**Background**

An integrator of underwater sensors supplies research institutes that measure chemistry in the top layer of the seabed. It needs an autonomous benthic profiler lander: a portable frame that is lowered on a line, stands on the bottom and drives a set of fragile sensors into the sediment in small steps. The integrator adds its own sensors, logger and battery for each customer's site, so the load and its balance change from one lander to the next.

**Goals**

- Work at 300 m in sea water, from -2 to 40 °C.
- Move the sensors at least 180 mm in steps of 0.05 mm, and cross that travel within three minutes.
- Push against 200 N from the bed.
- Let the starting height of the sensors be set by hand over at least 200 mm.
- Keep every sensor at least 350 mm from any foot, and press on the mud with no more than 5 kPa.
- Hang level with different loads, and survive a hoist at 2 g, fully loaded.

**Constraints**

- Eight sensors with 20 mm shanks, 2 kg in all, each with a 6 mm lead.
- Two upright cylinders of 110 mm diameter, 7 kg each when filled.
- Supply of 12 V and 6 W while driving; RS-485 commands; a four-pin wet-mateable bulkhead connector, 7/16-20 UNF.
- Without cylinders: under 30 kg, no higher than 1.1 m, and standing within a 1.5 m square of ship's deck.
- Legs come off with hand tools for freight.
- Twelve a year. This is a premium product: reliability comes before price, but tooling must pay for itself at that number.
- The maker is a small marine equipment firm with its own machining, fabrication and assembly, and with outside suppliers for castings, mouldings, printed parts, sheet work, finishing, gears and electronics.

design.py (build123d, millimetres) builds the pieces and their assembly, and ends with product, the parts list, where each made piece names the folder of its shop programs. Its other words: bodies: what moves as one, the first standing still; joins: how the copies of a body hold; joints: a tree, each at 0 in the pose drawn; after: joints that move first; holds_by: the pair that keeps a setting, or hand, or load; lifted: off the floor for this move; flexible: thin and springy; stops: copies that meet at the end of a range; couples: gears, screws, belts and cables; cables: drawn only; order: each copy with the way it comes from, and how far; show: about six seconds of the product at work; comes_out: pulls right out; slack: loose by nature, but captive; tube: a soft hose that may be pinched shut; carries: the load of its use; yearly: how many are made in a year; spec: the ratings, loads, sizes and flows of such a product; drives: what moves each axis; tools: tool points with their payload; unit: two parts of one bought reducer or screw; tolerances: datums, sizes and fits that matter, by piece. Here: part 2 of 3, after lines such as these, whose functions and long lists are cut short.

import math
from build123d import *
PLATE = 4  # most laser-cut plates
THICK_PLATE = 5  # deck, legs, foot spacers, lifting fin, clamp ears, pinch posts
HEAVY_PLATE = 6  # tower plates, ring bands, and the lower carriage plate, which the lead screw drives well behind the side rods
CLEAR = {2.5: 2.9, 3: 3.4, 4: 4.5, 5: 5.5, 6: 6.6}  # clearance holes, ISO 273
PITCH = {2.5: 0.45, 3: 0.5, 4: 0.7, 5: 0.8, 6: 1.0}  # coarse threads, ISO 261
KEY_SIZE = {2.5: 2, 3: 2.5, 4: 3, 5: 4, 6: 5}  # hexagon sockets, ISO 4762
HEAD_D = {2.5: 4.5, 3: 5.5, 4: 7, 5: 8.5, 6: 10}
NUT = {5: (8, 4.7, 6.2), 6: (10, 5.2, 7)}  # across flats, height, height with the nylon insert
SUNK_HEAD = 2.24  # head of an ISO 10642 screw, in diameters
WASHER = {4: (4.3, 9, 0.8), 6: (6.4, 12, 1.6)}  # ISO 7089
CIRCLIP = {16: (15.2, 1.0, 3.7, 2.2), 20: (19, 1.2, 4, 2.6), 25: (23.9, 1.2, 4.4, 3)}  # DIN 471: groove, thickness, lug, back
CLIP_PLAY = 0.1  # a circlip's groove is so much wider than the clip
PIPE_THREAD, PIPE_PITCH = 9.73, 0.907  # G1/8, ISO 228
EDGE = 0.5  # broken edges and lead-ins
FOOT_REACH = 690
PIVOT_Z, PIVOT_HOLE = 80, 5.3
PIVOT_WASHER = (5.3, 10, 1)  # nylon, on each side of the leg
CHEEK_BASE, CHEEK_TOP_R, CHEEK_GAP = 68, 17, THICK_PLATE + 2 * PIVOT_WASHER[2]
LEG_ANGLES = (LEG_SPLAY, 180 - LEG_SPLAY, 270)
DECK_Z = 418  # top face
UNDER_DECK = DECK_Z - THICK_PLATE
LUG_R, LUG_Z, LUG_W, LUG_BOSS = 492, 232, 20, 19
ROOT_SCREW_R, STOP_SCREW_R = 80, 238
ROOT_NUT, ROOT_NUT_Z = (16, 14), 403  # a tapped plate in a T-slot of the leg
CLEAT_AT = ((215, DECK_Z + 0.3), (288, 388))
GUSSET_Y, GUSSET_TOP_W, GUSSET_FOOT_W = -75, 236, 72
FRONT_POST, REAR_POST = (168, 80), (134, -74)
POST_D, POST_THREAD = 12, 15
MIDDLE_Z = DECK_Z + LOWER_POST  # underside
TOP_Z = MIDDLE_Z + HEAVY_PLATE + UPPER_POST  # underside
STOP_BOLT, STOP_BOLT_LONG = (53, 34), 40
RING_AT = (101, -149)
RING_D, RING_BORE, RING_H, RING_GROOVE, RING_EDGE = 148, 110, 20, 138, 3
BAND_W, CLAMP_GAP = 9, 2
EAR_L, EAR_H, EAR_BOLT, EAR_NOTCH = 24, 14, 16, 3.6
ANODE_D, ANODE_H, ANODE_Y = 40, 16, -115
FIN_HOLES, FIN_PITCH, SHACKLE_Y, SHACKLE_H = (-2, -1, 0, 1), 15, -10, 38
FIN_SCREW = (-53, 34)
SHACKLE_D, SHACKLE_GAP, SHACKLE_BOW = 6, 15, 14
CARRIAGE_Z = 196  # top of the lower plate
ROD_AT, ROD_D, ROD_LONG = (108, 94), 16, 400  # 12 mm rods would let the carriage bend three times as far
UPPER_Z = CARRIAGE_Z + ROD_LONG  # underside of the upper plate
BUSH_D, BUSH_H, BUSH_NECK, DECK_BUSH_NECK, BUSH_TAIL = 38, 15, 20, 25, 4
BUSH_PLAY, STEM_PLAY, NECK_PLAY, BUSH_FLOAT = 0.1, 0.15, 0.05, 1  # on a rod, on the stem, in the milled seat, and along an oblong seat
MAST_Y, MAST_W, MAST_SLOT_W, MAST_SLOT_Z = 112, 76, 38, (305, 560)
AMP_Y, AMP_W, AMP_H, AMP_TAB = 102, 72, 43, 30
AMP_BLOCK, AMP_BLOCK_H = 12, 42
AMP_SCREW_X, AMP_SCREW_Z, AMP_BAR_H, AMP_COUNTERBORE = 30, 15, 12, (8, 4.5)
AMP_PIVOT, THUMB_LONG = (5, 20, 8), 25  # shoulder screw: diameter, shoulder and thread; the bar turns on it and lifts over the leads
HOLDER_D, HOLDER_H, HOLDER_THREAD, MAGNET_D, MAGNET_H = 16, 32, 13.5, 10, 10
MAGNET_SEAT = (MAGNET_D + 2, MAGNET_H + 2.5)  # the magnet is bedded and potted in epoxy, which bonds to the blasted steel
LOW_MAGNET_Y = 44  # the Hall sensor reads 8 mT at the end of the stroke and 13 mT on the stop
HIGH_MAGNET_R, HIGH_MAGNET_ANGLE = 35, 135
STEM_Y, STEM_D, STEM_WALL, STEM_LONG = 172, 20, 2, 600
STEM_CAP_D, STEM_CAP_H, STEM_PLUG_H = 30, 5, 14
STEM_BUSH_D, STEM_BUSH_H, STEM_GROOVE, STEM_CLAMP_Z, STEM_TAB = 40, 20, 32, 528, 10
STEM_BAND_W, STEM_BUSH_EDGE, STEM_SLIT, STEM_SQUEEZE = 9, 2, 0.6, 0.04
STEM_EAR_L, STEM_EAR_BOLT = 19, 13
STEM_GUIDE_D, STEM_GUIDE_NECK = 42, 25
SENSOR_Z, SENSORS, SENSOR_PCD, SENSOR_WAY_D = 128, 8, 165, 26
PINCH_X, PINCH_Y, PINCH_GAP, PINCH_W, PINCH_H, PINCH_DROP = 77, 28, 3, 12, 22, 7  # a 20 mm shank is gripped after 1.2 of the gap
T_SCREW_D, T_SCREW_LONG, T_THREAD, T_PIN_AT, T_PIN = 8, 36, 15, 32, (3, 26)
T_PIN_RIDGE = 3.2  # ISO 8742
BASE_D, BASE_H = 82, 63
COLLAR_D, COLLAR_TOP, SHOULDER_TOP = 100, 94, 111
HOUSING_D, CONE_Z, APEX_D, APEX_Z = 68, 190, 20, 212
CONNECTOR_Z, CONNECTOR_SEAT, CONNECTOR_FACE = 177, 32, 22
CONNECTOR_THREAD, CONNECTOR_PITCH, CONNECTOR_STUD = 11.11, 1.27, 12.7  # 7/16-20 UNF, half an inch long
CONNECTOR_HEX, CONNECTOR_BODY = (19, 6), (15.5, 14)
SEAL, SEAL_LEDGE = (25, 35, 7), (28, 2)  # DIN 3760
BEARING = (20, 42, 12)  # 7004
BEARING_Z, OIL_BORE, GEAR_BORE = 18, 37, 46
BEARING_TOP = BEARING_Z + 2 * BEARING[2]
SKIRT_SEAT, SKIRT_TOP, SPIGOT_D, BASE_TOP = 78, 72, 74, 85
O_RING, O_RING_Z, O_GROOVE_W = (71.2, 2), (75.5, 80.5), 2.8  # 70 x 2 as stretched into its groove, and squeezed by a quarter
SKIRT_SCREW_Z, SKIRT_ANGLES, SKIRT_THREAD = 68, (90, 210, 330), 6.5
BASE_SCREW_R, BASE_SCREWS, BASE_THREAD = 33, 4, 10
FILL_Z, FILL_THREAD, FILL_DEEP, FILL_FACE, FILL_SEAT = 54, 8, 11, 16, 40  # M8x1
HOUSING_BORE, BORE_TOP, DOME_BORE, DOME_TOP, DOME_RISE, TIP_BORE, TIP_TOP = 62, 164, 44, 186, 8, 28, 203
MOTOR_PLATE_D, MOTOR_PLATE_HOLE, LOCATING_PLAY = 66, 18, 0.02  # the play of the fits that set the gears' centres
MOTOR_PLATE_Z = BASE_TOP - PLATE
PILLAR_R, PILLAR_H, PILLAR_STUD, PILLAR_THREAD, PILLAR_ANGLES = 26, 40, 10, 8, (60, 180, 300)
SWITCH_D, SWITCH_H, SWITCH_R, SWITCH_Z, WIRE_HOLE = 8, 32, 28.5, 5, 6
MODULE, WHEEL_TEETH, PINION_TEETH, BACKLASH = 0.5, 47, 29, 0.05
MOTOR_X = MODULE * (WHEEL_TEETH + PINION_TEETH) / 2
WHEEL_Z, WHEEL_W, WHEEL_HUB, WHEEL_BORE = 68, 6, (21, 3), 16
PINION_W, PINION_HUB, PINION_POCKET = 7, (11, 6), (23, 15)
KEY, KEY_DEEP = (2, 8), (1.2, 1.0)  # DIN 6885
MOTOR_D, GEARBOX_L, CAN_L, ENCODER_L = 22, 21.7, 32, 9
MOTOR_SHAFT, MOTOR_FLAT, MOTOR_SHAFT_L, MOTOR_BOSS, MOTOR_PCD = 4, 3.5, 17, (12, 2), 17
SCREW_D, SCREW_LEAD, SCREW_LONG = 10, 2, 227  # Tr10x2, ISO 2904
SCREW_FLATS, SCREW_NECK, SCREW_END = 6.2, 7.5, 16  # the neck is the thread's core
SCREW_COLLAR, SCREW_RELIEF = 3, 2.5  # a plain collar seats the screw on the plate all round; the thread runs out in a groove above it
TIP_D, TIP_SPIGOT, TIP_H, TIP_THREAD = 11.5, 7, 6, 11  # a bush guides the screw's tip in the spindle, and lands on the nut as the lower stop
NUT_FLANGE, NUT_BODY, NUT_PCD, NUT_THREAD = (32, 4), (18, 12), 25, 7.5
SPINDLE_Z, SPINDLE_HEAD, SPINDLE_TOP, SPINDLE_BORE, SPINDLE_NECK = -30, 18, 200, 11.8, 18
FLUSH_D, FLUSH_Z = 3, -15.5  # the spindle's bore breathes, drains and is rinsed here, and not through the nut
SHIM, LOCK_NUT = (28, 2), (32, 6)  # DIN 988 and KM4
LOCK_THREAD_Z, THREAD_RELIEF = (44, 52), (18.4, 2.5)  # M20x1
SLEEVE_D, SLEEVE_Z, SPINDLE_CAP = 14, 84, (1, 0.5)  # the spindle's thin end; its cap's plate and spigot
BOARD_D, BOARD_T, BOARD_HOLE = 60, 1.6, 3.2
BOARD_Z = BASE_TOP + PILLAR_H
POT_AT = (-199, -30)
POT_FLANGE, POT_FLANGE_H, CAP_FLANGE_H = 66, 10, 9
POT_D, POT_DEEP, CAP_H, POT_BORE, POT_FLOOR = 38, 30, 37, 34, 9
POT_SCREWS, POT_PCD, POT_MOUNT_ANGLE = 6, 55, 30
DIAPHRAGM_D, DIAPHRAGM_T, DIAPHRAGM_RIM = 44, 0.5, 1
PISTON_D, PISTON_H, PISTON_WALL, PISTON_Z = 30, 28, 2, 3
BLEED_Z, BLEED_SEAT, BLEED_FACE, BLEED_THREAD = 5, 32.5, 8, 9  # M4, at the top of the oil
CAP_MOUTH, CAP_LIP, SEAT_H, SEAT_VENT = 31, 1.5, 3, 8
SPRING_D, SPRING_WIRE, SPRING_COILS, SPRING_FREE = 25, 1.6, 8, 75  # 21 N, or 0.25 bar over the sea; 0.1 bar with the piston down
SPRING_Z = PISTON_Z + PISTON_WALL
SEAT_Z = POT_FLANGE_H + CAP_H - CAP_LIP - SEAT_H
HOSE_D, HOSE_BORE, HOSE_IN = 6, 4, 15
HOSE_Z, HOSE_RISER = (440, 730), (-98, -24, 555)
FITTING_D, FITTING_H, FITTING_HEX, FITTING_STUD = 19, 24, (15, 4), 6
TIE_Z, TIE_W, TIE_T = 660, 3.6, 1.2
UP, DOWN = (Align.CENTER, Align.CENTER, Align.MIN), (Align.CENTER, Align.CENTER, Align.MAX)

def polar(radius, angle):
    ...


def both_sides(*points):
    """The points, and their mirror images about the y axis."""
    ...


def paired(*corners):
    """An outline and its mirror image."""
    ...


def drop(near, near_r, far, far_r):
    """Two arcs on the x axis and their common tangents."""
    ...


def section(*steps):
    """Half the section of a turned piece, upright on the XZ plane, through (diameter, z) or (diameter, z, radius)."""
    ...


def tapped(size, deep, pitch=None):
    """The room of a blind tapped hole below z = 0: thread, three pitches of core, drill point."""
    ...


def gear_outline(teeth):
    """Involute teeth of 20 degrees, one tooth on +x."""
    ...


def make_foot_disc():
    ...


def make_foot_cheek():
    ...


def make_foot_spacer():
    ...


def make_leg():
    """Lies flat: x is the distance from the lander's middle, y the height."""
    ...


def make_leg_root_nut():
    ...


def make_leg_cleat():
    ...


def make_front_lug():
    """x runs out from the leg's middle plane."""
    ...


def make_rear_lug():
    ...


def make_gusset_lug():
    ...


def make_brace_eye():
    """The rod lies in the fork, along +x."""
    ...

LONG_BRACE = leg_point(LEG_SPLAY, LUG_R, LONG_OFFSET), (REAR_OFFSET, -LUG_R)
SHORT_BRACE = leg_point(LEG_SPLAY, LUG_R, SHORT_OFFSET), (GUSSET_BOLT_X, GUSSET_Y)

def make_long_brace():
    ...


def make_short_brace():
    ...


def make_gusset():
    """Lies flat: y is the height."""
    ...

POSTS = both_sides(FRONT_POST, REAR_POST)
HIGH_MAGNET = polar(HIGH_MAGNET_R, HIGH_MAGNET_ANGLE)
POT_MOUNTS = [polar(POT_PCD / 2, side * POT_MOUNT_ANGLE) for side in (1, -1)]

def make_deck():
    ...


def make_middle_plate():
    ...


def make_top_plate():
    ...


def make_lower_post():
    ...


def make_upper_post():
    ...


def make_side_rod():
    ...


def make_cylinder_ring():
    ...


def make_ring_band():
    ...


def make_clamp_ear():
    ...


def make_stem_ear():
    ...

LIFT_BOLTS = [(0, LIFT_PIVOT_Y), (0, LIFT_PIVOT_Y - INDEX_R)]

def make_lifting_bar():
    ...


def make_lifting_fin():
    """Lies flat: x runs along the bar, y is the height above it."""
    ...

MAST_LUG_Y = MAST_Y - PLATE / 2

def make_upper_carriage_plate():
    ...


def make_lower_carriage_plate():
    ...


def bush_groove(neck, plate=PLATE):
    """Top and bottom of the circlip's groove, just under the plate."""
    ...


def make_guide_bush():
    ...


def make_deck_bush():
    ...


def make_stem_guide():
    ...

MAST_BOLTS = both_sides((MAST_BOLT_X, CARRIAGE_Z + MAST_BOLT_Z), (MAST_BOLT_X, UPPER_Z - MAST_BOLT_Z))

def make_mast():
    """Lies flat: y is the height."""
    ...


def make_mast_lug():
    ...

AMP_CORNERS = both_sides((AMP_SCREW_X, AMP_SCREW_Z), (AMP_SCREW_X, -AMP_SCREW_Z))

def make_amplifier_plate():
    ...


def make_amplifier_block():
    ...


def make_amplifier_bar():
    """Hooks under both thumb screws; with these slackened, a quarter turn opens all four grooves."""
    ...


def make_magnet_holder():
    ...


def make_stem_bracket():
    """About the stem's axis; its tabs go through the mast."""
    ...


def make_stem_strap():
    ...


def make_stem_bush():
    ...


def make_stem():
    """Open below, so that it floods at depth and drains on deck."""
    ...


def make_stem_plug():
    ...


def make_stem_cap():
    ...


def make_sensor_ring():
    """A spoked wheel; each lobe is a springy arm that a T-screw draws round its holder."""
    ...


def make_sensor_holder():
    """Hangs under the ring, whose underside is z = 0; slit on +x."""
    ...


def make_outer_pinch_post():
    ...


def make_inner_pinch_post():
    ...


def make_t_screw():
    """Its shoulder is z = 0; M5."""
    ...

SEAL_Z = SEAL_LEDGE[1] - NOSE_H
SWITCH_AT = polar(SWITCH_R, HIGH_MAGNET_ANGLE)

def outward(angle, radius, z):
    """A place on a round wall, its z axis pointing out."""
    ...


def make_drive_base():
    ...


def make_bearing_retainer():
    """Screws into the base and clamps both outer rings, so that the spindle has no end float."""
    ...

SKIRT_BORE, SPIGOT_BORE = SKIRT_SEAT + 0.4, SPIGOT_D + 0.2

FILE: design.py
def make_motor_housing():
    """Full of oil at sea pressure, so its wall carries only the compensator's spring."""
    with BuildPart() as housing:
        revolve(section((SKIRT_BORE + 2 * EDGE, BASE_H), (COLLAR_D - 2, BASE_H), (COLLAR_D, BASE_H + 1), (COLLAR_D, COLLAR_TOP), (HOUSING_D, SHOULDER_TOP), (HOUSING_D, CONE_Z), (APEX_D, APEX_Z),
                        (PIPE_THREAD, APEX_Z), (PIPE_THREAD, TIP_TOP), (TIP_BORE, TIP_TOP), (TIP_BORE, DOME_TOP + DOME_RISE), (DOME_BORE, DOME_TOP), (DOME_BORE, BORE_TOP + 5), (HOUSING_BORE, BORE_TOP),
                        (HOUSING_BORE, COLLAR_TOP + 3), (SPIGOT_BORE, BASE_TOP + 3), (SPIGOT_BORE, SKIRT_TOP + 2), (SPIGOT_BORE + 2, SKIRT_TOP + EDGE), (SKIRT_BORE, SKIRT_TOP + EDGE), (SKIRT_BORE, BASE_H + EDGE)), Axis.Z)
        with Locations(outward(270, CONNECTOR_SEAT, CONNECTOR_Z)):
            Cylinder(CONNECTOR_FACE / 2, HOUSING_D / 2 - CONNECTOR_SEAT, align=UP, mode=Mode.SUBTRACT)
            Cylinder(CONNECTOR_THREAD / 2, CONNECTOR_SEAT / 2, align=DOWN, mode=Mode.SUBTRACT)
        with Locations(*[outward(a, COLLAR_D / 2, SKIRT_SCREW_Z) for a in SKIRT_ANGLES]):
            CounterSinkHole(CLEAR[3] / 2, 3 * SUNK_HEAD / 2, (COLLAR_D - SKIRT_SEAT) / 2 + 1, 90)
    return housing.part


WHEEL_TOP = WHEEL_Z + WHEEL_W + WHEEL_HUB[1]
KEY_Z = (WHEEL_Z + WHEEL_TOP) / 2
NUT_BORE, NUT_DEEP = NUT_BODY[0] + 0.1, NUT_BODY[1] + EDGE
NUT_SCREWS = [polar(NUT_PCD / 2, a) for a in (0, 120, 240)]


def make_spindle():
    """One piece from the nut's seat to the thin end, which takes the lead screw as it rises."""
    head, (groove, thick), (relief, relief_w), (thread_low, thread_top) = SPINDLE_Z + SPINDLE_HEAD, CIRCLIP[WHEEL_BORE][:2], THREAD_RELIEF, LOCK_THREAD_Z
    seat, clip_top = WHEEL_BORE - LOCATING_PLAY, WHEEL_TOP + thick + CLIP_PLAY
    with BuildPart() as spindle:
        revolve(section((NUT_BORE + 2 * EDGE, SPINDLE_Z), (NUT_FLANGE[0], SPINDLE_Z), (NUT_FLANGE[0], head), (SEAL[0], head), (SEAL[0], BEARING_Z - 2.5), (SEAL[0] - 2 * EDGE, BEARING_Z), (BEARING[0], BEARING_Z),
                        (BEARING[0], thread_low - relief_w), (relief, thread_low - relief_w), (relief, thread_low), (BEARING[0], thread_low), (BEARING[0], thread_top - 1), (SPINDLE_NECK, thread_top),
                        (SPINDLE_NECK, WHEEL_Z), (seat, WHEEL_Z), (seat, WHEEL_TOP), (groove, WHEEL_TOP), (groove, clip_top), (seat, clip_top), (seat, SLEEVE_Z - 2), (SLEEVE_D, SLEEVE_Z),
                        (SLEEVE_D, SPINDLE_TOP), (SPINDLE_BORE, SPINDLE_TOP), (SPINDLE_BORE, SPINDLE_Z + NUT_DEEP + EDGE), (SPINDLE_BORE + 2 * EDGE, SPINDLE_Z + NUT_DEEP),
                        (NUT_BORE, SPINDLE_Z + NUT_DEEP), (NUT_BORE, SPINDLE_Z + EDGE)), Axis.Z)
        with BuildSketch(Plane.YZ.offset(WHEEL_BORE / 2 - KEY_DEEP[0])):
            with Locations((0, KEY_Z)):
                SlotOverall(KEY[1], KEY[0], rotation=90)
        extrude(amount=KEY[0], mode=Mode.SUBTRACT)
        with Locations(*[Pos(*at, SPINDLE_Z) * Rot(X=180) for at in NUT_SCREWS]):
            add(tapped(3, NUT_THREAD), mode=Mode.SUBTRACT)
        with Locations((0, 0, FLUSH_Z)):
            Cylinder(FLUSH_D / 2, 2 * NUT_FLANGE[0], rotation=(90, 0, 0), mode=Mode.SUBTRACT)
    return spindle.part


def make_spindle_cap():
    with BuildPart() as cap:
        Cylinder(SLEEVE_D / 2, SPINDLE_CAP[0], align=UP)
        Cylinder((SPINDLE_BORE - 0.1) / 2, SPINDLE_CAP[1], align=DOWN)
    return cap.part


def make_screw_tip_bush():
    with BuildPart() as bush:
        Cylinder(TIP_D / 2, TIP_H, align=UP)
        chamfer(bush.edges().group_by(Axis.Z)[-1], EDGE)
        Hole(TIP_SPIGOT / 2)
    return bush.part


def make_spindle_wheel():
    with BuildPart() as wheel:
        extrude(gear_outline(WHEEL_TEETH), WHEEL_W)
        Cylinder(WHEEL_HUB[0] / 2, WHEEL_W + WHEEL_HUB[1], align=UP)
        Hole(WHEEL_BORE / 2)
        chamfer(wheel.edges().filter_by(GeomType.CIRCLE).filter_by(lambda e: abs(e.radius - WHEEL_BORE / 2) < 1e-6), 0.3)
        Box(WHEEL_BORE / 2 + KEY_DEEP[1], KEY[0], WHEEL_W + WHEEL_HUB[1], align=(Align.MIN, Align.CENTER, Align.MIN), mode=Mode.SUBTRACT)
    return wheel.part


SET_SCREW_Z = PINION_W + PINION_HUB[1] / 2


def make_pinion():
    with BuildPart() as pinion:
        extrude(gear_outline(PINION_TEETH), PINION_W)
        Cylinder(PINION_HUB[0] / 2, PINION_W + PINION_HUB[1], align=UP)
        Hole(MOTOR_SHAFT / 2)
        with Locations(outward(0, 0, SET_SCREW_Z)):
            Cylinder(3 / 2, PINION_HUB[0], align=UP, mode=Mode.SUBTRACT)
    return pinion.part


MOTOR_SCREWS = [(MOTOR_X + x, y) for x, y in (polar(MOTOR_PCD / 2, a) for a in (45, 135, 225, 315))]


def make_motor_plate():
    with BuildPart() as plate:
        Cylinder((MOTOR_PLATE_D - LOCATING_PLAY) / 2, PLATE, align=UP)
        chamfer(plate.edges().filter_by(GeomType.CIRCLE), 0.3)
        Hole(MOTOR_PLATE_HOLE / 2)
        with Locations((MOTOR_X, 0)):
            Hole(MOTOR_BOSS[0] / 2)
        with Locations(*MOTOR_SCREWS):
            Hole(CLEAR[2.5] / 2)
        with Locations(*[polar(PILLAR_R, a) for a in PILLAR_ANGLES]):
            Hole(CLEAR[3] / 2)
        with BuildSketch():  # open to the rim, so that the switch's lead is laid in with its plug on
            SlotCenterPoint(polar(MOTOR_PLATE_D / 2, HIGH_MAGNET_ANGLE), SWITCH_AT, WIRE_HOLE)
        extrude(amount=PLATE, mode=Mode.SUBTRACT)
    return plate.part


def make_driver_board():
    with BuildPart() as board:
        with BuildSketch() as flat:
            Circle(BOARD_D / 2)
            Circle(SLEEVE_D / 2 + 1.5, mode=Mode.SUBTRACT)
            with Locations((MOTOR_X + MOTOR_D / 2, 0)):
                SlotCenterToCenter(MOTOR_D, MOTOR_D + 2, mode=Mode.SUBTRACT)
            with Locations(polar(BOARD_D / 2, HIGH_MAGNET_ANGLE)):
                Circle(WIRE_HOLE / 2 + 0.5, mode=Mode.SUBTRACT)  # the reed switch's lead passes here
            fillet(flat.vertices().filter_by(lambda v: abs(v.Y) > 1), 1)
            with Locations(*[polar(PILLAR_R, a) for a in PILLAR_ANGLES]):
                Circle(BOARD_HOLE / 2, mode=Mode.SUBTRACT)
        extrude(amount=BOARD_T)
    return board.part


# ---------------------------------------------------------------- Compensator
DIAPHRAGM_SEAT = POT_FLANGE_H - 0.8 * DIAPHRAGM_RIM


def make_compensator_pot():
    floor = POT_FLOOR - POT_DEEP
    with BuildPart() as pot:
        revolve(section((PIPE_THREAD, -POT_DEEP), (POT_D - 12, -POT_DEEP), (POT_D, 5 - POT_DEEP), (POT_D, 0), (POT_FLANGE, 0), (POT_FLANGE, POT_FLANGE_H), (DIAPHRAGM_D + EDGE, POT_FLANGE_H),
                        (DIAPHRAGM_D + EDGE, DIAPHRAGM_SEAT), (POT_BORE, DIAPHRAGM_SEAT), (POT_BORE, floor), (PIPE_THREAD, floor)), Axis.Z)
        with PolarLocations(POT_PCD / 2, POT_SCREWS):
            Hole(5 / 2)
        with Locations(*POT_MOUNTS):
            Hole(4 / 2)
        with Locations(outward(90, BLEED_SEAT, BLEED_Z)):
            Cylinder(BLEED_FACE / 2, POT_FLANGE / 2 - BLEED_SEAT, align=UP, mode=Mode.SUBTRACT)
            Cylinder(4 / 2, BLEED_THREAD, align=DOWN, mode=Mode.SUBTRACT)
            Cylinder((4 - PITCH[4]) / 2, BLEED_SEAT, align=DOWN, mode=Mode.SUBTRACT)
    return pot.part


def make_compensator_cap():
    with BuildPart() as cap:
        revolve(section((POT_BORE + 2 * EDGE, 0), (POT_FLANGE, 0), (POT_FLANGE, CAP_FLANGE_H - EDGE), (POT_FLANGE - 2 * EDGE, CAP_FLANGE_H), (POT_D, CAP_FLANGE_H), (POT_D, CAP_H - 1), (POT_D - 2, CAP_H),
                        (CAP_MOUTH, CAP_H), (CAP_MOUTH, CAP_H - CAP_LIP), (POT_BORE, CAP_H - CAP_LIP), (POT_BORE, EDGE)), Axis.Z)
        with PolarLocations(POT_PCD / 2, POT_SCREWS):
            Hole(CLEAR[5] / 2)
    return cap.part


def make_compensator_piston():
    with BuildPart() as piston:
        revolve(section((0, 0), (PISTON_D, 0, 1.5), (PISTON_D, PISTON_H), (PISTON_D - 2 * PISTON_WALL, PISTON_H), (PISTON_D - 2 * PISTON_WALL, PISTON_WALL), (0, PISTON_WALL)), Axis.Z)
    return piston.part


SEAT_SPIGOT = (SPRING_D - 2 * SPRING_WIRE - 1, 3)


def make_spring_seat():
    with BuildPart() as seat:
        Cylinder((POT_BORE - 0.3) / 2, SEAT_H, align=UP)
        Cylinder(SEAT_SPIGOT[0] / 2, SEAT_SPIGOT[1], align=DOWN)  # centres the spring
        Hole(SEAT_VENT / 2)  # lets the sea in
    return seat.part


def make_compensator_spring():
    with BuildPart() as spring:
        Cylinder(SPRING_D / 2, SEAT_Z - SPRING_Z, align=UP)
        Hole(SPRING_D / 2 - SPRING_WIRE)
    return spring.part


# ---------------------------------------------------------------- Bought parts
def socket(size):
    with BuildSketch() as flat:
        RegularPolygon(size / 2, 6, major_radius=False)
    return flat.sketch


def make_cap_screw(size, length):
    with BuildPart() as screw:
        revolve(section((0, -length), (size - 1, -length), (size, EDGE - length), (size, 0), (HEAD_D[size], 0), (HEAD_D[size], 0.9 * size), (HEAD_D[size] - 0.2 * size, size), (0, size)), Axis.Z)
        extrude(Pos(Z=size) * socket(KEY_SIZE[size]), -0.55 * size, mode=Mode.SUBTRACT)
    return screw.part


def make_sunk_screw(size, length):
    with BuildPart() as screw:
        revolve(section((0, -length), (size - 1, -length), (size, EDGE - length), (size, -size * (SUNK_HEAD - 1) / 2), (size * SUNK_HEAD, 0), (0, 0)), Axis.Z)
        extrude(socket(0.65 * size), -0.45 * size, mode=Mode.SUBTRACT)
    return screw.part


def make_stud(size, length):
    with BuildPart() as stud:
        Cylinder(size / 2, length, align=DOWN)
        chamfer(stud.edges().group_by(Axis.Z)[0], 0.12 * size)
    return stud.part


def make_nut(size, locking=True):
    flats, high, over = NUT[size]
    with BuildPart() as nut:
        extrude(socket(flats), high)
        if locking:
            with Locations((0, 0, high)):
                Cone(0.47 * flats, 0.4 * flats, over - high, align=UP)
        Hole(size / 2)
    return nut.part


def make_wing_nut():
    with BuildPart() as nut:
        Cone(5, 4, 6.5, align=UP)
        for wing in paired((3, 1), (12.5, 7, 2), (12.5, 13, 2.5), (7, 13, 2), (3, 5)):
            extrude(Plane.XZ * wing, 1, both=True)
        Hole(5 / 2)
    return nut.part


def make_thumb_screw(length):
    with BuildPart() as screw:
        revolve(section((0, -length), (3, -length), (4, EDGE - length), (4, 0), (8, 0), (8, 6), (16, 6, 0.5), (16, 9.5, 1), (0, 9.5)), Axis.Z)
    return screw.part


def make_shoulder_screw():
    """Its shoulder seats on z = 0; M4."""
    d, long, thread_long = AMP_PIVOT
    with BuildPart() as screw:
        revolve(section((0, -thread_long), (3, -thread_long), (4, EDGE - thread_long), (4, 0), (d, 0), (d, long), (9, long), (9, long + 3.5), (8, long + 4), (0, long + 4)), Axis.Z)
        extrude(Pos(Z=long + 4) * socket(KEY_SIZE[3]), -2.5, mode=Mode.SUBTRACT)
    return screw.part


def make_anode():
    with BuildPart() as anode:
        Cylinder(ANODE_D / 2, ANODE_H, align=UP)
        chamfer(anode.edges().group_by(Axis.Z)[-1], 2)
        with Locations((0, 0, ANODE_H)):
            CounterSinkHole(CLEAR[6] / 2, 6 * SUNK_HEAD / 2, counter_sink_angle=90)
    return anode.part


def make_ring(bore, outside, high):
    with BuildPart() as ring:
        Cylinder(outside / 2, high, align=UP)
        Hole(bore / 2)
    return ring.part


def make_pin(size, length):
    with BuildPart() as pin:
        Cylinder(size / 2, length, align=UP)
        chamfer(pin.edges().filter_by(GeomType.CIRCLE), 0.2)
    return pin.part


def make_grooved_pin(size, length):
    with BuildPart() as pin:
        add(make_pin(size, length))
        with Locations((0, 0, length / 2)), PolarLocations(0, 3):
            Box(T_PIN_RIDGE / 2, 0.5, T_SCREW_D - 1, align=(Align.MIN, Align.CENTER, Align.CENTER))
    return pin.part


def make_potting():
    """Poured round and over the magnet; its top is z = 0."""
    seat, deep = MAGNET_SEAT
    with BuildPart() as resin:
        revolve(section((0, 0), (seat, 0), (seat, -deep), (MAGNET_D, -deep), (MAGNET_D, MAGNET_H - deep), (0, MAGNET_H - deep)), Axis.Z)
    return resin.part


def make_o_ring(bore, cord):
    with BuildPart() as ring:
        Torus((bore + cord) / 2, cord / 2)
    return ring.part


def make_shaft_circlip(size):
    groove, thick, lug, back = CIRCLIP[size]
    with BuildPart() as clip:
        with BuildSketch():
            with Locations((0, 0.2 * back)):
                Circle(groove / 2 + 0.8 * back)
            with Locations(*both_sides((3.6, -groove / 2 - lug / 2 + 0.8))):
                Circle(lug / 2 + 0.2)
                Circle(0.85, mode=Mode.SUBTRACT)
            Circle(groove / 2, mode=Mode.SUBTRACT)
            Rectangle(3.4, groove, align=(Align.CENTER, Align.MAX), mode=Mode.SUBTRACT)
        extrude(amount=thick)
    return clip.part


def make_lock_nut():
    with BuildPart() as nut:
        revolve(section((BEARING[0], 0), (26, 0), (LOCK_NUT[0], 1.7), (LOCK_NUT[0], LOCK_NUT[1]), (BEARING[0], LOCK_NUT[1])), Axis.Z)
        with PolarLocations(LOCK_NUT[0] / 2, 4):
            Box(4, 4, LOCK_NUT[1], align=UP, mode=Mode.SUBTRACT)
    return nut.part


def make_shaft_seal():
    shaft, outside, wide = SEAL
    with BuildPart() as seal:
        revolve(section((outside - 1, 0), (outside, 0.7), (outside, wide - 0.7), (outside - 1, wide), (outside - 3, wide), (outside - 3, 2), (shaft + 4, 2), (shaft + 5, wide - 1.5), (shaft + 3, wide - 0.4),
                        (shaft, wide - 2), (shaft + 2.4, 1.6), (shaft, 0.7), (shaft, 0.3), (shaft + 3, 0)), Axis.Z)
    return seal.part


def make_grommet():
    """Slit on +x, so that it goes round a lead."""
    hole, rim = WIRE_HOLE, WIRE_HOLE + 1.6
    with BuildPart() as grommet:
        revolve(section((3, -1), (rim, -1, 0.6), (rim, 0), (hole, 0), (hole, PLATE), (rim, PLATE), (rim, PLATE + 1, 0.6), (3, PLATE + 1)), Axis.Z)
        Box(rim, 0.2, 3 * PLATE, align=(Align.MIN, Align.CENTER, Align.CENTER), mode=Mode.SUBTRACT)
    return grommet.part


def make_key():
    with BuildPart() as key:
        with BuildSketch():
            SlotOverall(KEY[1], KEY[0])
        extrude(amount=KEY[0])
    return key.part


def make_lead_screw():
    """Its collar's underside is z = 0; the supplier cuts the thread above the collar, two flats and an M6 end below it, and a tapped spigot at its tip."""
    neck, spigot, top = EDGE - HEAVY_PLATE, TIP_SPIGOT - NECK_PLAY, SCREW_LONG + TIP_H
    run_out = SCREW_COLLAR + SCREW_RELIEF
    with BuildPart() as screw:
        revolve(section((0, -SCREW_END), (5, -SCREW_END), (6, EDGE - SCREW_END), (6, neck), (SCREW_NECK, neck), (SCREW_NECK, 0), (SCREW_D, 0),
                        (SCREW_D, SCREW_COLLAR), (SCREW_NECK, SCREW_COLLAR, EDGE), (SCREW_NECK, run_out, EDGE), (SCREW_D, run_out), (SCREW_D, SCREW_LONG - EDGE), (SCREW_D - 2 * EDGE, SCREW_LONG),
                        (spigot, SCREW_LONG), (spigot, top - 0.3), (spigot - 0.6, top), (0, top)), Axis.Z)
        with Locations((0, SCREW_FLATS / 2 + 1, 0), (0, -SCREW_FLATS / 2 - 1, 0)):
            Box(SCREW_D, 2, HEAVY_PLATE, align=DOWN, mode=Mode.SUBTRACT)
        with Locations((0, 0, top)):
            add(tapped(4, TIP_THREAD), mode=Mode.SUBTRACT)
    return screw.part


def make_lead_nut():
    with BuildPart() as nut:
        Cylinder(NUT_FLANGE[0] / 2, NUT_FLANGE[1], align=DOWN)
        Cylinder(NUT_BODY[0] / 2, NUT_BODY[1], align=UP)
        Hole((SCREW_D + 0.1) / 2)
        with Locations(*NUT_SCREWS):
            Hole(CLEAR[3] / 2)
    return nut.part


MOTOR_LONG = GEARBOX_L + CAN_L + ENCODER_L


def make_gearmotor():
    """The gearbox's face is z = 0, and the motor stands above it."""
    boss = MOTOR_BOSS[0] - LOCATING_PLAY
    with BuildPart() as motor:
        revolve(section((MOTOR_SHAFT + 0.2, -MOTOR_BOSS[1]), (boss, -MOTOR_BOSS[1]), (boss, 0), (MOTOR_D, 0), (MOTOR_D, GEARBOX_L), (MOTOR_D - 1, GEARBOX_L + EDGE), (MOTOR_D, GEARBOX_L + 1),
                        (MOTOR_D, GEARBOX_L + CAN_L, 0.6), (MOTOR_D - 2, GEARBOX_L + CAN_L), (MOTOR_D - 2, MOTOR_LONG), (0, MOTOR_LONG), (0, 4.2), (MOTOR_SHAFT + 0.2, 4.2)), Axis.Z)
        with Locations((0, 0, MOTOR_LONG)):
            Box(5, 15, 4.5, align=UP)  # six-way plug
        with PolarLocations(MOTOR_PCD / 2, 4, 45):
            Cylinder(2.5 / 2, 4.5, align=UP, mode=Mode.SUBTRACT)
    return motor.part


def make_gearmotor_shaft():
    with BuildPart() as shaft:
        with Locations((0, 0, 4)):
            Cylinder(MOTOR_SHAFT / 2, MOTOR_SHAFT_L + 4, align=DOWN)
        chamfer(shaft.edges().group_by(Axis.Z)[0], 0.4)
        with Locations((MOTOR_FLAT, 0, -4)):
            Box(MOTOR_SHAFT, MOTOR_SHAFT, MOTOR_SHAFT_L, align=DOWN, mode=Mode.SUBTRACT)
    return shaft.part


def make_pillar():
    with BuildPart() as pillar:
        extrude(socket(5.5), PILLAR_H)
        Cylinder(3 / 2, PILLAR_STUD, align=DOWN)
        with Locations((0, 0, PILLAR_H)):
            Cylinder(3 / 2, 8, align=DOWN, mode=Mode.SUBTRACT)
    return pillar.part


def make_fill_valve():
    with BuildPart() as valve:
        revolve(section((0, -8), (FILL_THREAD, -8), (FILL_THREAD, 8), (10, 8), (10, 19, 1.5), (0, 19)), Axis.Z)
        extrude(socket(13), 5)
    return valve.part


CONNECTOR_H = CONNECTOR_HEX[1] + CONNECTOR_BODY[1]
CONNECTOR_RING, CONNECTOR_PINS = (13, 1.5), [polar(3.4, a) for a in (45, 135, 225, 315)]
CONNECTOR_ANCHOR = [(0, 6), (12, 6), (12, 9), (10, 9), (10, CONNECTOR_H - 6)]  # the rubber is moulded into the body


def make_connector_body():
    bore, cord = CONNECTOR_RING
    with BuildPart() as body:
        extrude(socket(CONNECTOR_HEX[0]), CONNECTOR_HEX[1])
        Cylinder(CONNECTOR_BODY[0] / 2, CONNECTOR_H - 6, align=UP)
        Cylinder(CONNECTOR_THREAD / 2, CONNECTOR_STUD, align=DOWN)
        revolve(section(*CONNECTOR_ANCHOR, (0, CONNECTOR_H - 6)), Axis.Z, mode=Mode.SUBTRACT)
        with BuildSketch():
            Circle(bore / 2 + 1.4 * cord)
            Circle(bore / 2, mode=Mode.SUBTRACT)
        extrude(amount=0.77 * cord, mode=Mode.SUBTRACT)
        with Locations((0, 0, -CONNECTOR_STUD)):
            Cylinder(3, 8, align=UP, mode=Mode.SUBTRACT)  # the leads come out here
    return body.part


def make_connector_pin():
    with BuildPart() as pin:
        revolve(section((0, -5), (3, -5), (3, -3), (2, -3), (2, 7, 0.8), (0, 7)), Axis.Z)
    return pin.part


def make_connector_face():
    with BuildPart() as face:
        revolve(section(*CONNECTOR_ANCHOR, (CONNECTOR_BODY[0] - 1, CONNECTOR_H - 6), (CONNECTOR_BODY[0] - 1, CONNECTOR_H, 1), (0, CONNECTOR_H)), Axis.Z)
        with Locations(*[(x, y, CONNECTOR_H) for x, y in CONNECTOR_PINS]):
            add(make_connector_pin(), mode=Mode.SUBTRACT)
    return face.part


def make_fitting_body():
    with BuildPart() as body:
        extrude(socket(FITTING_HEX[0]), FITTING_HEX[1])
        Cylinder(PIPE_THREAD / 2, FITTING_STUD, align=DOWN)
        Hole(HOSE_BORE / 2)
    return body.part


def make_fitting_sleeve():
    with BuildPart() as sleeve:
        Cylinder(FITTING_D / 2, FITTING_H, align=UP)
        chamfer(sleeve.edges().filter_by(GeomType.CIRCLE), 1)
        Hole(HOSE_BORE / 2)
        with Locations((0, 0, FITTING_H)):
            Cylinder(HOSE_D / 2, HOSE_IN, align=DOWN, mode=Mode.SUBTRACT)
    return sleeve.part


POT_Z = MIDDLE_Z + HEAVY_PLATE
TIE_AT = (-REAR_POST[0] + (POST_D + HOSE_D) / 2, REAR_POST[1])
FITTING_TOP = FITTING_HEX[1] + FITTING_H


def make_oil_hose():
    """Drawn in its place: a loop under the compensator, up a post, and an arch to the drive."""
    low, high = POT_Z - POT_DEEP - FITTING_TOP, DECK_Z + APEX_Z + FITTING_TOP
    (loop, arch), (x, y, bend) = HOSE_Z, HOSE_RISER
    with BuildPart() as hose:
        with BuildLine() as way:
            FilletPolyline((*POT_AT, low + HOSE_IN), (*POT_AT, loop), (x, y, loop), (x, y, bend), (*TIE_AT, TIE_Z - 30), (*TIE_AT, arch), (0, 0, arch), (0, 0, high - HOSE_IN),
                           radius=[low - loop - 1, 54, 110, 70, arch - TIE_Z - 4, arch - high - 1])
        with BuildSketch(Plane.XY.offset(low + HOSE_IN)), Locations(POT_AT):
            Circle(HOSE_D / 2)
            Circle(HOSE_BORE / 2, mode=Mode.SUBTRACT)
        sweep(path=way.wire())
    return hose.part


def make_cable_tie():
    reach = (POST_D + HOSE_D) / 2
    with BuildPart() as tie:
        with BuildSketch():
            add(drop(0, POST_D / 2 + TIE_T, reach, HOSE_D / 2 + TIE_T))
            with Locations((reach + HOSE_D / 2 + 2.5, 0)):
                Rectangle(4.6, 6.2)
            add(drop(0, POST_D / 2, reach, HOSE_D / 2), mode=Mode.SUBTRACT)
        extrude(amount=TIE_W / 2, both=True)
    return tie.part


def make_diaphragm():
    """A rolling diaphragm, drawn as charged, in the pot's coordinates."""
    t, roll = DIAPHRAGM_T, POT_FLANGE_H + 9 + PISTON_Z / 2
    with BuildPart() as diaphragm:
        revolve(section((0, PISTON_Z), (0, PISTON_Z - t), (PISTON_D + 2 * t, PISTON_Z - t, 1.5 + t), (PISTON_D + 2 * t, roll - t, 0.4), (POT_BORE - 2 * t, roll - t, 0.4), (POT_BORE - 2 * t, DIAPHRAGM_SEAT),
                        (DIAPHRAGM_D, DIAPHRAGM_SEAT), (DIAPHRAGM_D, DIAPHRAGM_SEAT + DIAPHRAGM_RIM), (POT_BORE, DIAPHRAGM_SEAT + DIAPHRAGM_RIM), (POT_BORE, roll, 0.4 + t), (PISTON_D, roll, 0.4 + t), (PISTON_D, PISTON_Z, 1.5)), Axis.Z)
    return diaphragm.part


SHACKLE_SIDE = (SHACKLE_GAP + SHACKLE_D) / 2
SHACKLE_EYE = [SHACKLE_SIDE + side * (SHACKLE_D + 1) / 2 for side in (-1, 1)]


def make_shackle_bow():
    """The pin lies on the x axis."""
    with BuildPart() as bow:
        with BuildLine(Plane.XZ) as way:
            Line((SHACKLE_SIDE, 4), (SHACKLE_SIDE, SHACKLE_BOW))
            ThreePointArc((SHACKLE_SIDE, SHACKLE_BOW), (0, SHACKLE_BOW + SHACKLE_SIDE), (-SHACKLE_SIDE, SHACKLE_BOW))
            Line((-SHACKLE_SIDE, SHACKLE_BOW), (-SHACKLE_SIDE, 4))
        with BuildSketch(Plane.XY.offset(4)):
            with Locations((SHACKLE_SIDE, 0)):
                Circle(SHACKLE_D / 2)
        sweep(path=way.wire())
        with Locations(*both_sides((SHACKLE_SIDE, 0))):
            Cylinder(SHACKLE_D + 1, SHACKLE_D + 1, rotation=(0, 90, 0))
        Cylinder(SHACKLE_D / 2, 4 * SHACKLE_SIDE, rotation=(0, 90, 0), mode=Mode.SUBTRACT)
    return bow.part


def make_shackle_pin():
    end = SHACKLE_EYE[1]
    with BuildPart() as pin:
        Cylinder(SHACKLE_D / 2, 2 * end, rotation=(0, 90, 0))
        with Locations((-end - 1, 0, 0)):
            Cylinder(SHACKLE_D / 2 + 1.5, 2, rotation=(0, 90, 0))
        with BuildSketch(Plane.XZ):
            with Locations((-end - 6, 0)):
                Circle(5)
                Circle(1.5, mode=Mode.SUBTRACT)
        extrude(amount=1.5, both=True)
    return pin.part


# ---------------------------------------------------------------- Places
FLIP = Rot(X=180)
SIDES = (1, -1)


def upright(thick, y=0):
    """Stands a flat piece up across the y axis, its middle plane at y."""
    return Pos(0, y + thick / 2, 0) * Rot(X=90)


def facing(x, y, z, way):
    """A screw or nut whose z axis points along +y (way 1) or -y (way -1)."""
    return Pos(x, y, z) * Rot(X=-90 * way)


def brace_places(ends, side):
    """Its two eyes and its rod."""
    (ax, ay), (bx, by) = ((side * x, y) for x, y in ends)
    angle, z = math.degrees(math.atan2(by - ay, bx - ax)), LUG_Z + PLATE
    return Pos(ax, ay, z) * Rot(Z=angle), Pos(bx, by, z) * Rot(Z=angle + 180), Pos((ax + bx) / 2, (ay + by) / 2, z + PLATE / 2) * Rot(Z=angle)


def ear_places(seat_r, plate):
    """Two ears on the ends of a half band that lies on the -y side of its middle."""
    return [Pos(0, 0, plate / 2) * upright(THICK_PLATE, -(CLAMP_GAP + THICK_PLATE) / 2) * Rot(Z=turn) * Pos(seat_r - EAR_NOTCH + 0.05, 0, 0) for turn in (0, 180)]


LEGS = [Rot(Z=a) for a in LEG_ANGLES]
FEET = [leg * Pos(FOOT_REACH, 0, 0) for leg in LEGS]
BRACES = [brace_places(ends, side) for ends in (LONG_BRACE, SHORT_BRACE) for side in SIDES]
EYES = [eye for brace in BRACES for eye in brace[:2]]

RINGS = [Pos(x, y, z) for z in (MIDDLE_Z, TOP_Z) for x, y in both_sides(RING_AT)]
RING_SEAT_R, STEM_SEAT_R = RING_GROOVE / 2 + BAND_W, STEM_GROOVE / 2 + STEM_BAND_W
CLAMP_GRIP = CLAMP_GAP / 2 + THICK_PLATE
RING_BOLTS = [ring * Pos(side * (RING_SEAT_R - EAR_NOTCH + 0.05 + EAR_BOLT), 0, HEAVY_PLATE / 2) for ring in RINGS for side in SIDES]
STEM_CLAMP = Pos(0, STEM_Y, STEM_CLAMP_Z)
STEM_BOLTS = [STEM_CLAMP * Pos(side * (STEM_SEAT_R - EAR_NOTCH + 0.05 + STEM_EAR_BOLT), 0, PLATE / 2) for side in SIDES]
DECK_BUSHES = [Pos(x, y, DECK_Z) for x, y in both_sides(ROD_AT)]
GUIDE_BUSHES = [Pos(x, y, UPPER_Z + PLATE) for x, y in both_sides(FRONT_POST)]
AMPS = [Pos(side * ROD_AT[0], AMP_Y, UPPER_Z + PLATE + AMP_H / 2) * Rot(Z=180) * Rot(X=90) for side in SIDES]
HOLDERS = [Pos(0, LOW_MAGNET_Y, UPPER_Z) * FLIP, Pos(*HIGH_MAGNET, CARRIAGE_Z)]
STEM = Pos(0, STEM_Y, SENSOR_Z)
STATIONS = [STEM * Rot(Z=360 * k / SENSORS) for k in range(SENSORS)]
PINCHES = [station * Pos(PINCH_X, PINCH_Y, 0) * Rot(Z=90) * Rot(X=90) for station in STATIONS]
T_SCREWS = [station * Pos(PINCH_X + PINCH_GAP / 2 + THICK_PLATE, PINCH_Y, -PINCH_DROP) * Rot(Y=90) for station in STATIONS]
DRIVE = Pos(0, 0, DECK_Z)
PINION = DRIVE * Pos(MOTOR_X, 0, WHEEL_Z - (PINION_W - WHEEL_W) / 2)
CONNECTOR = DRIVE * outward(270, CONNECTOR_SEAT, CONNECTOR_Z)
POT = Pos(*POT_AT, POT_Z)
FITTINGS = [DRIVE * Pos(0, 0, APEX_Z), POT * Pos(0, 0, -POT_DEEP) * FLIP]
LIFT_BAR_Z = TOP_Z + HEAVY_PLATE
SHACKLE_AT = (0, SHACKLE_Y, LIFT_BAR_Z + PLATE + SHACKLE_H)
FIN_BOLT = Pos(0, FIN_SCREW[0], LIFT_BAR_Z + PLATE + FIN_SCREW[1]) * Rot(Z=90)
CHEEK_OUT = CHEEK_GAP / 2 + PLATE
UNDER_CARRIAGE = CARRIAGE_Z - HEAVY_PLATE
SCREW_TIP = Pos(Z=CARRIAGE_Z + SCREW_LONG)
THUMB_SCREWS = [place * Pos(side * AMP_SCREW_X, 0, 2 * PLATE + AMP_BLOCK) for place in AMPS for side in SIDES]

if __name__ == "__main__":
    foot_disc, foot_cheek, foot_spacer, leg, leg_cleat = make_foot_disc(), make_foot_cheek(), make_foot_spacer(), make_leg(), make_leg_cleat()
    front_lug, gusset_lug, brace_eye, long_brace, short_brace = make_front_lug(), make_gusset_lug(), make_brace_eye(), make_long_brace(), make_short_brace()
    lower_post, upper_post, side_rod, guide_bush, deck_bush = make_lower_post(), make_upper_post(), make_side_rod(), make_guide_bush(), make_deck_bush()
    cylinder_ring, ring_band, clamp_ear, mast_lug, magnet_holder = make_cylinder_ring(), make_ring_band(), make_clamp_ear(), make_mast_lug(), make_magnet_holder()
    amplifier_plate, amplifier_block, amplifier_bar, stem_ear = make_amplifier_plate(), make_amplifier_block(), make_amplifier_bar(), make_stem_ear()
    sensor_holder, outer_pinch_post, inner_pinch_post, t_screw = make_sensor_holder(), make_outer_pinch_post(), make_inner_pinch_post(), make_t_screw()
    m5x12, m5x16, m5x20, m5x40, m6x16 = (make_cap_screw(*size) for size in ((5, 12), (5, 16), (5, 20), (5, STOP_BOLT_LONG), (6, 16)))
    m2_5x8, m3x6, m3x10, m4x12, m5x25, m6x20 = (make_cap_screw(*size) for size in ((2.5, 8), (3, 6), (3, 10), (4, 12), (5, 25), (6, 20)))
    nut_m5, nut_m6, plain_nut, post_stud, sunk_m3, thumb_screw = make_nut(5), make_nut(6), make_nut(5, False), make_stud(6, 30), make_sunk_screw(3, 16), make_thumb_screw(THUMB_LONG)
    leg_root_nut, pivot_washer, shoulder_screw, deck_bush_clip = make_leg_root_nut(), make_ring(*PIVOT_WASHER), make_shoulder_screw(), make_shaft_circlip(DECK_BUSH_NECK)
    bush_clip, t_pin, magnet, pillar, o_ring = make_shaft_circlip(BUSH_NECK), make_grooved_pin(*T_PIN), make_pin(MAGNET_D, MAGNET_H), make_pillar(), make_o_ring(*O_RING)
    inner_ring, outer_ring = make_ring(BEARING[0], 27, BEARING[2]), make_ring(27.2, BEARING[1], BEARING[2])
    fitting_body, fitting_sleeve, connector_pin, potting = make_fitting_body(), make_fitting_sleeve(), make_connector_pin(), make_potting()
    assembly = Compound(children=[
        Location((0, 0, UNDER_DECK)) * make_deck(),  # Deck-1
        upright(PLATE, GUSSET_Y) * make_gusset(),  # Gusset-1
        *[Pos(0, GUSSET_Y, LUG_Z) * Rot(Z=turn) * gusset_lug for turn in (0, 180)],  # Gusset lug
        *[place * upright(THICK_PLATE) * leg for place in LEGS],  # Leg
        *[place * Pos(r, 0, z) * leg_cleat for place in LEGS for r, z in CLEAT_AT],  # Leg cleat
        *[place * Pos(LUG_R, 0, LUG_Z) * Rot(Z=-90 * side) * front_lug for place, side in zip(LEGS, SIDES)],  # Front brace lug
        Location((0, -LUG_R, LUG_Z)) * make_rear_lug(),  # Rear brace lug-1
        *[place * Pos(ROOT_SCREW_R, 0, DECK_Z) * m5x16 for place in LEGS],  # Leg root screw
        *[place * Pos(ROOT_SCREW_R, 0, ROOT_NUT_Z) * leg_root_nut for place in LEGS],  # Leg root nut
        *[place * Pos(STOP_SCREW_R, 0, DECK_Z) * m5x12 for place in LEGS],  # Cleat screw
        *[place * Pos(STOP_SCREW_R, 0, UNDER_DECK) * Rot(Z=90) * FLIP * nut_m5 for place in LEGS],  # Cleat nut
        *[place * foot_disc for place in FEET],  # Foot disc
        *[place * upright(PLATE, side * (CHEEK_GAP + PLATE) / 2) * foot_cheek for place in FEET for side in SIDES],  # Foot cheek
        *[place * upright(THICK_PLATE, PIVOT_WASHER[2]) * foot_spacer for place in FEET],  # Foot spacer
        *[place * facing(0, way * THICK_PLATE / 2, PIVOT_Z, way) * pivot_washer for place in FEET for way in SIDES],  # Foot pivot washer
        *[place * facing(0, way * CHEEK_OUT, PIVOT_Z, way) * m5x25 for place, way in zip(FEET, (-1, 1, -1))],  # Foot pivot screw
        *[place * facing(0, way * CHEEK_OUT, PIVOT_Z, way) * nut_m5 for place, way in zip(FEET, (1, -1, 1))],  # Foot pivot nut
        *[brace[2] * long_brace for brace in BRACES[:2]],  # Long brace
        *[brace[2] * short_brace for brace in BRACES[2:]],  # Short brace
        *[place * brace_eye for place in EYES],  # Brace eye
        *[place * Pos(Z=PLATE) * m5x16 for place in EYES],  # Brace screw
        *[place * Pos(Z=-PLATE) * FLIP * nut_m5 for place in EYES],  # Brace nut
        *[Pos(x, y, DECK_Z) * lower_post for x, y in POSTS],  # Lower post
        *[Pos(x, y, MIDDLE_Z + HEAVY_PLATE) * upper_post for x, y in POSTS],  # Upper post
        *[Pos(x, y, MIDDLE_Z + HEAVY_PLATE / 2 + 15) * post_stud for x, y in POSTS],  # Post stud
        *[Pos(x, y, UNDER_DECK) * FLIP * m6x16 for x, y in POSTS],  # Post screw
        *[Pos(x, y, LIFT_BAR_Z) * m6x16 for x, y in POSTS],  # Post screw
        Location((0, 0, MIDDLE_Z)) * make_middle_plate(),  # Middle plate-1
        Location((0, 0, TOP_Z)) * make_top_plate(),  # Top plate-1
        *[place * Pos(Z=HEAVY_PLATE / 2) * Rot(Z=turn) * cylinder_ring for place, turn in zip(RINGS, (0, 180) * 2)],  # Cylinder ring
        *[place * ring_band for place in RINGS],  # Ring band
        *[place * Rot(Z=180) * ear * clamp_ear for place in RINGS for ear in ear_places(RING_SEAT_R, HEAVY_PLATE)],  # Clamp ear
        *[place * ear * clamp_ear for place in RINGS for ear in ear_places(RING_SEAT_R, HEAVY_PLATE)],  # Clamp ear
        *[STEM_CLAMP * Rot(Z=turn) * ear * stem_ear for turn in (0, 180) for ear in ear_places(STEM_SEAT_R, PLATE)],  # Stem ear
        *[place * facing(0, -CLAMP_GRIP, 0, -1) * m5x20 for place in RING_BOLTS],  # Ring clamp screw
        *[place * facing(0, CLAMP_GRIP, 0, 1) * Rot(Z=90) * plain_nut for place in RING_BOLTS],  # Ring clamp nut
        Location((0, 0, LIFT_BAR_Z)) * make_lifting_bar(),  # Lifting bar-1
        Pos(0, 0, LIFT_BAR_Z + PLATE) * Rot(Z=90) * upright(THICK_PLATE) * make_lifting_fin(),  # Lifting fin-1
        *[Pos(x, y, LIFT_BAR_Z + PLATE) * m6x20 for x, y in LIFT_BOLTS],  # Lifting bar screw
        *[Pos(x, y, TOP_Z) * FLIP * nut_m6 for x, y in LIFT_BOLTS],  # Lifting bar nut
        FIN_BOLT * facing(0, THICK_PLATE / 2, 0, 1) * m5x12,  # Fin screw-1
        FIN_BOLT * facing(0, -THICK_PLATE / 2, 0, -1) * nut_m5,  # Fin nut-1
        Location((0, ANODE_Y, LIFT_BAR_Z)) * make_anode(),  # Anode-1
        Location((0, ANODE_Y, LIFT_BAR_Z + ANODE_H)) * make_sunk_screw(6, 30),  # Anode screw-1
        Pos(0, ANODE_Y, TOP_Z) * FLIP * nut_m6,  # Anode nut-1
        Location(SHACKLE_AT) * make_shackle_bow(),  # Shackle bow-1
        Location(SHACKLE_AT) * make_shackle_pin(),  # Shackle pin-1
        *[place * deck_bush for place in DECK_BUSHES],  # Deck bush
        *[place * guide_bush for place in GUIDE_BUSHES],  # Guide bush
        *[place * Pos(Z=bush_groove(DECK_BUSH_NECK, THICK_PLATE)[1]) * deck_bush_clip for place in DECK_BUSHES],  # Deck bush circlip
        *[place * Pos(Z=bush_groove(BUSH_NECK)[1]) * bush_clip for place in GUIDE_BUSHES],  # Bush circlip
        *[Pos(x, y, DECK_Z) * m5x40 for x, y in both_sides(STOP_BOLT)],  # Stop bolt
        *[Pos(x, y, UNDER_DECK) * FLIP * nut_m5 for x, y in both_sides(STOP_BOLT)],  # Stop bolt nut
        Location((0, 0, UPPER_Z)) * make_upper_carriage_plate(),  # Upper carriage plate-1
        Location((0, 0, UNDER_CARRIAGE)) * make_lower_carriage_plate(),  # Lower carriage plate-1
        *[Pos(x, y, CARRIAGE_Z) * side_rod for x, y in both_sides(ROD_AT)],  # Side rod
        *[Pos(x, y, UPPER_Z + PLATE) * m6x16 for x, y in both_sides(ROD_AT)],  # Side rod screw
        *[Pos(x, y, UNDER_CARRIAGE) * FLIP * m6x16 for x, y in both_sides(ROD_AT)],  # Side rod screw
        Pos(Z=UPPER_Z) * Rot(Y=180) * upright(PLATE, MAST_LUG_Y) * mast_lug,  # Mast lug-1
        Pos(Z=CARRIAGE_Z) * upright(PLATE, MAST_LUG_Y) * mast_lug,  # Mast lug-2
        upright(PLATE, MAST_Y + PLATE / 2) * make_mast(),  # Mast-1
        *[facing(x, MAST_Y + PLATE, z, 1) * m5x16 for x, z in MAST_BOLTS],  # Mast screw
        *[facing(x, MAST_Y - PLATE, z, -1) * nut_m5 for x, z in MAST_BOLTS],  # Mast nut
        *[place * amplifier_plate for place in AMPS],  # Amplifier plate
        *[place * Pos(Z=PLATE) * amplifier_block for place in AMPS],  # Amplifier block
        *[place * Pos(Z=PLATE + AMP_BLOCK) * amplifier_bar for place in AMPS],  # Amplifier bar
        *[place * Pos(x, y, PLATE + AMP_BLOCK - AMP_COUNTERBORE[1]) * m4x12 for place in AMPS for x, y in AMP_CORNERS],  # Amplifier block screw
        *[place * Pos(Z=PLATE) * shoulder_screw for place in AMPS],  # Amplifier bar screw
        *[place * thumb_screw for place in THUMB_SCREWS],  # Thumb screw
        *[place * magnet_holder for place in HOLDERS],  # Magnet holder
        *[place * Pos(Z=HOLDER_H - MAGNET_SEAT[1]) * magnet for place in HOLDERS],  # End stop magnet
        *[place * Pos(Z=HOLDER_H) * potting for place in HOLDERS],  # Magnet potting
        *[place * Pos(Z=-plate) * FLIP * m5x16 for place, plate in zip(HOLDERS, (PLATE, HEAVY_PLATE))],  # Magnet holder screw
        STEM_CLAMP * make_stem_bracket(),  # Stem bracket-1
        STEM_CLAMP * Rot(Z=180) * make_stem_strap(),  # Stem strap-1
        STEM_CLAMP * Pos(Z=PLATE / 2) * make_stem_bush(),  # Stem bush-1
        *[place * facing(0, -CLAMP_GRIP, 0, -1) * m5x20 for place in STEM_BOLTS],  # Stem clamp screw
        STEM_BOLTS[0] * facing(0, CLAMP_GRIP, 0, 1) * nut_m5,  # Stem clamp nut-1
        STEM_BOLTS[1] * facing(0, CLAMP_GRIP, 0, 1) * Rot(Z=90) * make_wing_nut(),  # Stem wing nut-1
        Location((0, STEM_Y, CARRIAGE_Z)) * make_stem_guide(),  # Stem guide-1
        Location((0, STEM_Y, CARRIAGE_Z + bush_groove(STEM_GUIDE_NECK, HEAVY_PLATE)[1])) * make_shaft_circlip(STEM_GUIDE_NECK),  # Stem guide circlip-1
        STEM * make_stem(),  # Stem-1
        STEM * Pos(Z=STEM_LONG - STEM_PLUG_H) * make_stem_plug(),  # Stem plug-1
        STEM * Pos(Z=STEM_LONG) * make_stem_cap(),  # Stem cap-1
        STEM * Pos(Z=STEM_LONG + STEM_CAP_H) * make_sunk_screw(6, 16),  # Stem cap screw-1
        STEM * make_sensor_ring(),  # Sensor ring-1
        *[place * Pos(SENSOR_PCD / 2, 0, 0) * Rot(Z=105) * sensor_holder for place in STATIONS],  # Sensor holder
        *[place * Pos(Z=PINCH_GAP / 2) * outer_pinch_post for place in PINCHES],  # Outer pinch post
        *[place * Pos(Z=-PINCH_GAP / 2 - THICK_PLATE) * inner_pinch_post for place in PINCHES],  # Inner pinch post
        *[place * t_screw for place in T_SCREWS],  # T-screw
        *[place * Pos(-T_PIN[1] / 2, 0, T_PIN_AT) * Rot(Y=90) * t_pin for place in T_SCREWS],  # T-screw pin
        DRIVE * make_drive_base(),  # Drive base-1
        *[Pos(*polar(BASE_SCREW_R, 360 * k / BASE_SCREWS), UNDER_DECK) * FLIP * m5x12 for k in range(BASE_SCREWS)],  # Drive base screw
        DRIVE * Pos(Z=SEAL_Z) * make_shaft_seal(),  # Shaft seal-1
        *[DRIVE * Pos(Z=BEARING_Z + k * BEARING[2]) * inner_ring for k in (0, 1)],  # Bearing inner ring
        *[DRIVE * Pos(Z=BEARING_Z + k * BEARING[2]) * outer_ring for k in (0, 1)],  # Bearing outer ring
        DRIVE * Pos(Z=BEARING_TOP) * make_bearing_retainer(),  # Bearing retainer-1
        DRIVE * Pos(Z=BEARING_TOP) * make_ring(BEARING[0] + 0.1, *SHIM),  # Bearing shim-1
        DRIVE * Pos(Z=BEARING_TOP + SHIM[1]) * make_lock_nut(),  # Bearing lock nut-1
        DRIVE * make_spindle(),  # Spindle-1
        DRIVE * Pos(Z=SPINDLE_TOP) * make_spindle_cap(),  # Spindle cap-1
        DRIVE * Pos(Z=WHEEL_Z) * make_spindle_wheel(),  # Spindle wheel-1
        DRIVE * outward(0, WHEEL_BORE / 2 - KEY_DEEP[0], KEY_Z) * make_key(),  # Wheel key-1
        DRIVE * Pos(Z=WHEEL_TOP) * make_shaft_circlip(WHEEL_BORE),  # Wheel circlip-1
        DRIVE * Pos(Z=SPINDLE_Z) * make_lead_nut(),  # Lead screw nut-1
        *[DRIVE * Pos(x, y, SPINDLE_Z - NUT_FLANGE[1]) * FLIP * m3x10 for x, y in NUT_SCREWS],  # Nut flange screw
        Location((0, 0, CARRIAGE_Z)) * make_lead_screw(),  # Lead screw-1
        SCREW_TIP * make_screw_tip_bush(),  # Screw tip bush-1
        SCREW_TIP * Pos(Z=TIP_H) * make_ring(*WASHER[4]),  # Screw tip washer-1
        SCREW_TIP * Pos(Z=TIP_H + WASHER[4][2]) * make_cap_screw(4, 10),  # Screw tip screw-1
        Location((0, 0, UNDER_CARRIAGE - WASHER[6][2])) * make_ring(*WASHER[6]),  # Screw end washer-1
        Pos(Z=UNDER_CARRIAGE - WASHER[6][2]) * FLIP * nut_m6,  # Screw end nut-1
        DRIVE * Pos(Z=MOTOR_PLATE_Z) * make_motor_plate(),  # Motor plate-1
        DRIVE * Pos(*SWITCH_AT, MOTOR_PLATE_Z) * Rot(Z=HIGH_MAGNET_ANGLE) * make_grommet(),  # Lead grommet-1
        DRIVE * Pos(MOTOR_X, 0, BASE_TOP) * make_gearmotor(),  # Gearmotor with encoder-1
        DRIVE * Pos(MOTOR_X, 0, BASE_TOP) * make_gearmotor_shaft(),  # Gearmotor shaft-1
        *[DRIVE * Pos(x, y, MOTOR_PLATE_Z) * FLIP * m2_5x8 for x, y in MOTOR_SCREWS],  # Gearmotor screw
        PINION * make_pinion(),  # Pinion-1
        PINION * outward(0, MOTOR_FLAT - MOTOR_SHAFT / 2 + 4, SET_SCREW_Z) * make_stud(3, 4),  # Pinion set screw-1
        *[DRIVE * Pos(*polar(PILLAR_R, a), BASE_TOP) * pillar for a in PILLAR_ANGLES],  # Board pillar
        DRIVE * Pos(Z=BOARD_Z) * make_driver_board(),  # Driver board-1
        *[DRIVE * Pos(*polar(PILLAR_R, a), BOARD_Z + BOARD_T) * m3x6 for a in PILLAR_ANGLES],  # Board screw
        DRIVE * Pos(*SWITCH_AT, SWITCH_Z) * make_pin(SWITCH_D, SWITCH_H),  # Upper limit switch-1
        DRIVE * make_motor_housing(),  # Motor housing-1
        *[DRIVE * Pos(Z=z) * o_ring for z in O_RING_Z],  # Housing O-ring
        *[DRIVE * outward(a, COLLAR_D / 2, SKIRT_SCREW_Z) * sunk_m3 for a in SKIRT_ANGLES],  # Housing screw
        DRIVE * outward(90, FILL_SEAT, FILL_Z) * make_ring(8.7, 14, 1),  # Fill valve seal-1
        DRIVE * outward(90, FILL_SEAT + 1, FILL_Z) * make_fill_valve(),  # Fill valve-1
        CONNECTOR * make_connector_body(),  # Bulkhead connector-1
        CONNECTOR * make_connector_face(),  # Connector face-1
        *[CONNECTOR * Pos(x, y, CONNECTOR_H) * connector_pin for x, y in CONNECTOR_PINS],  # Connector pin
        CONNECTOR * Pos(Z=0.385 * CONNECTOR_RING[1]) * make_o_ring(*CONNECTOR_RING),  # Connector O-ring-1
        *[place * fitting_body for place in FITTINGS],  # Hose fitting
        *[place * Pos(Z=FITTING_HEX[1]) * fitting_sleeve for place in FITTINGS],  # Hose fitting sleeve
        Location() * make_oil_hose(),  # Oil hose-1
        Location((-REAR_POST[0], REAR_POST[1], TIE_Z)) * make_cable_tie(),  # Cable tie-1
        POT * make_compensator_pot(),  # Compensator pot-1
        POT * Pos(Z=POT_FLANGE_H) * make_compensator_cap(),  # Compensator cap-1
        POT * make_diaphragm(),  # Diaphragm-1
        POT * Pos(Z=PISTON_Z) * make_compensator_piston(),  # Compensator piston-1
        POT * Pos(Z=SPRING_Z) * make_compensator_spring(),  # Compensator spring-1
        POT * Pos(Z=SEAT_Z) * make_spring_seat(),  # Spring seat-1
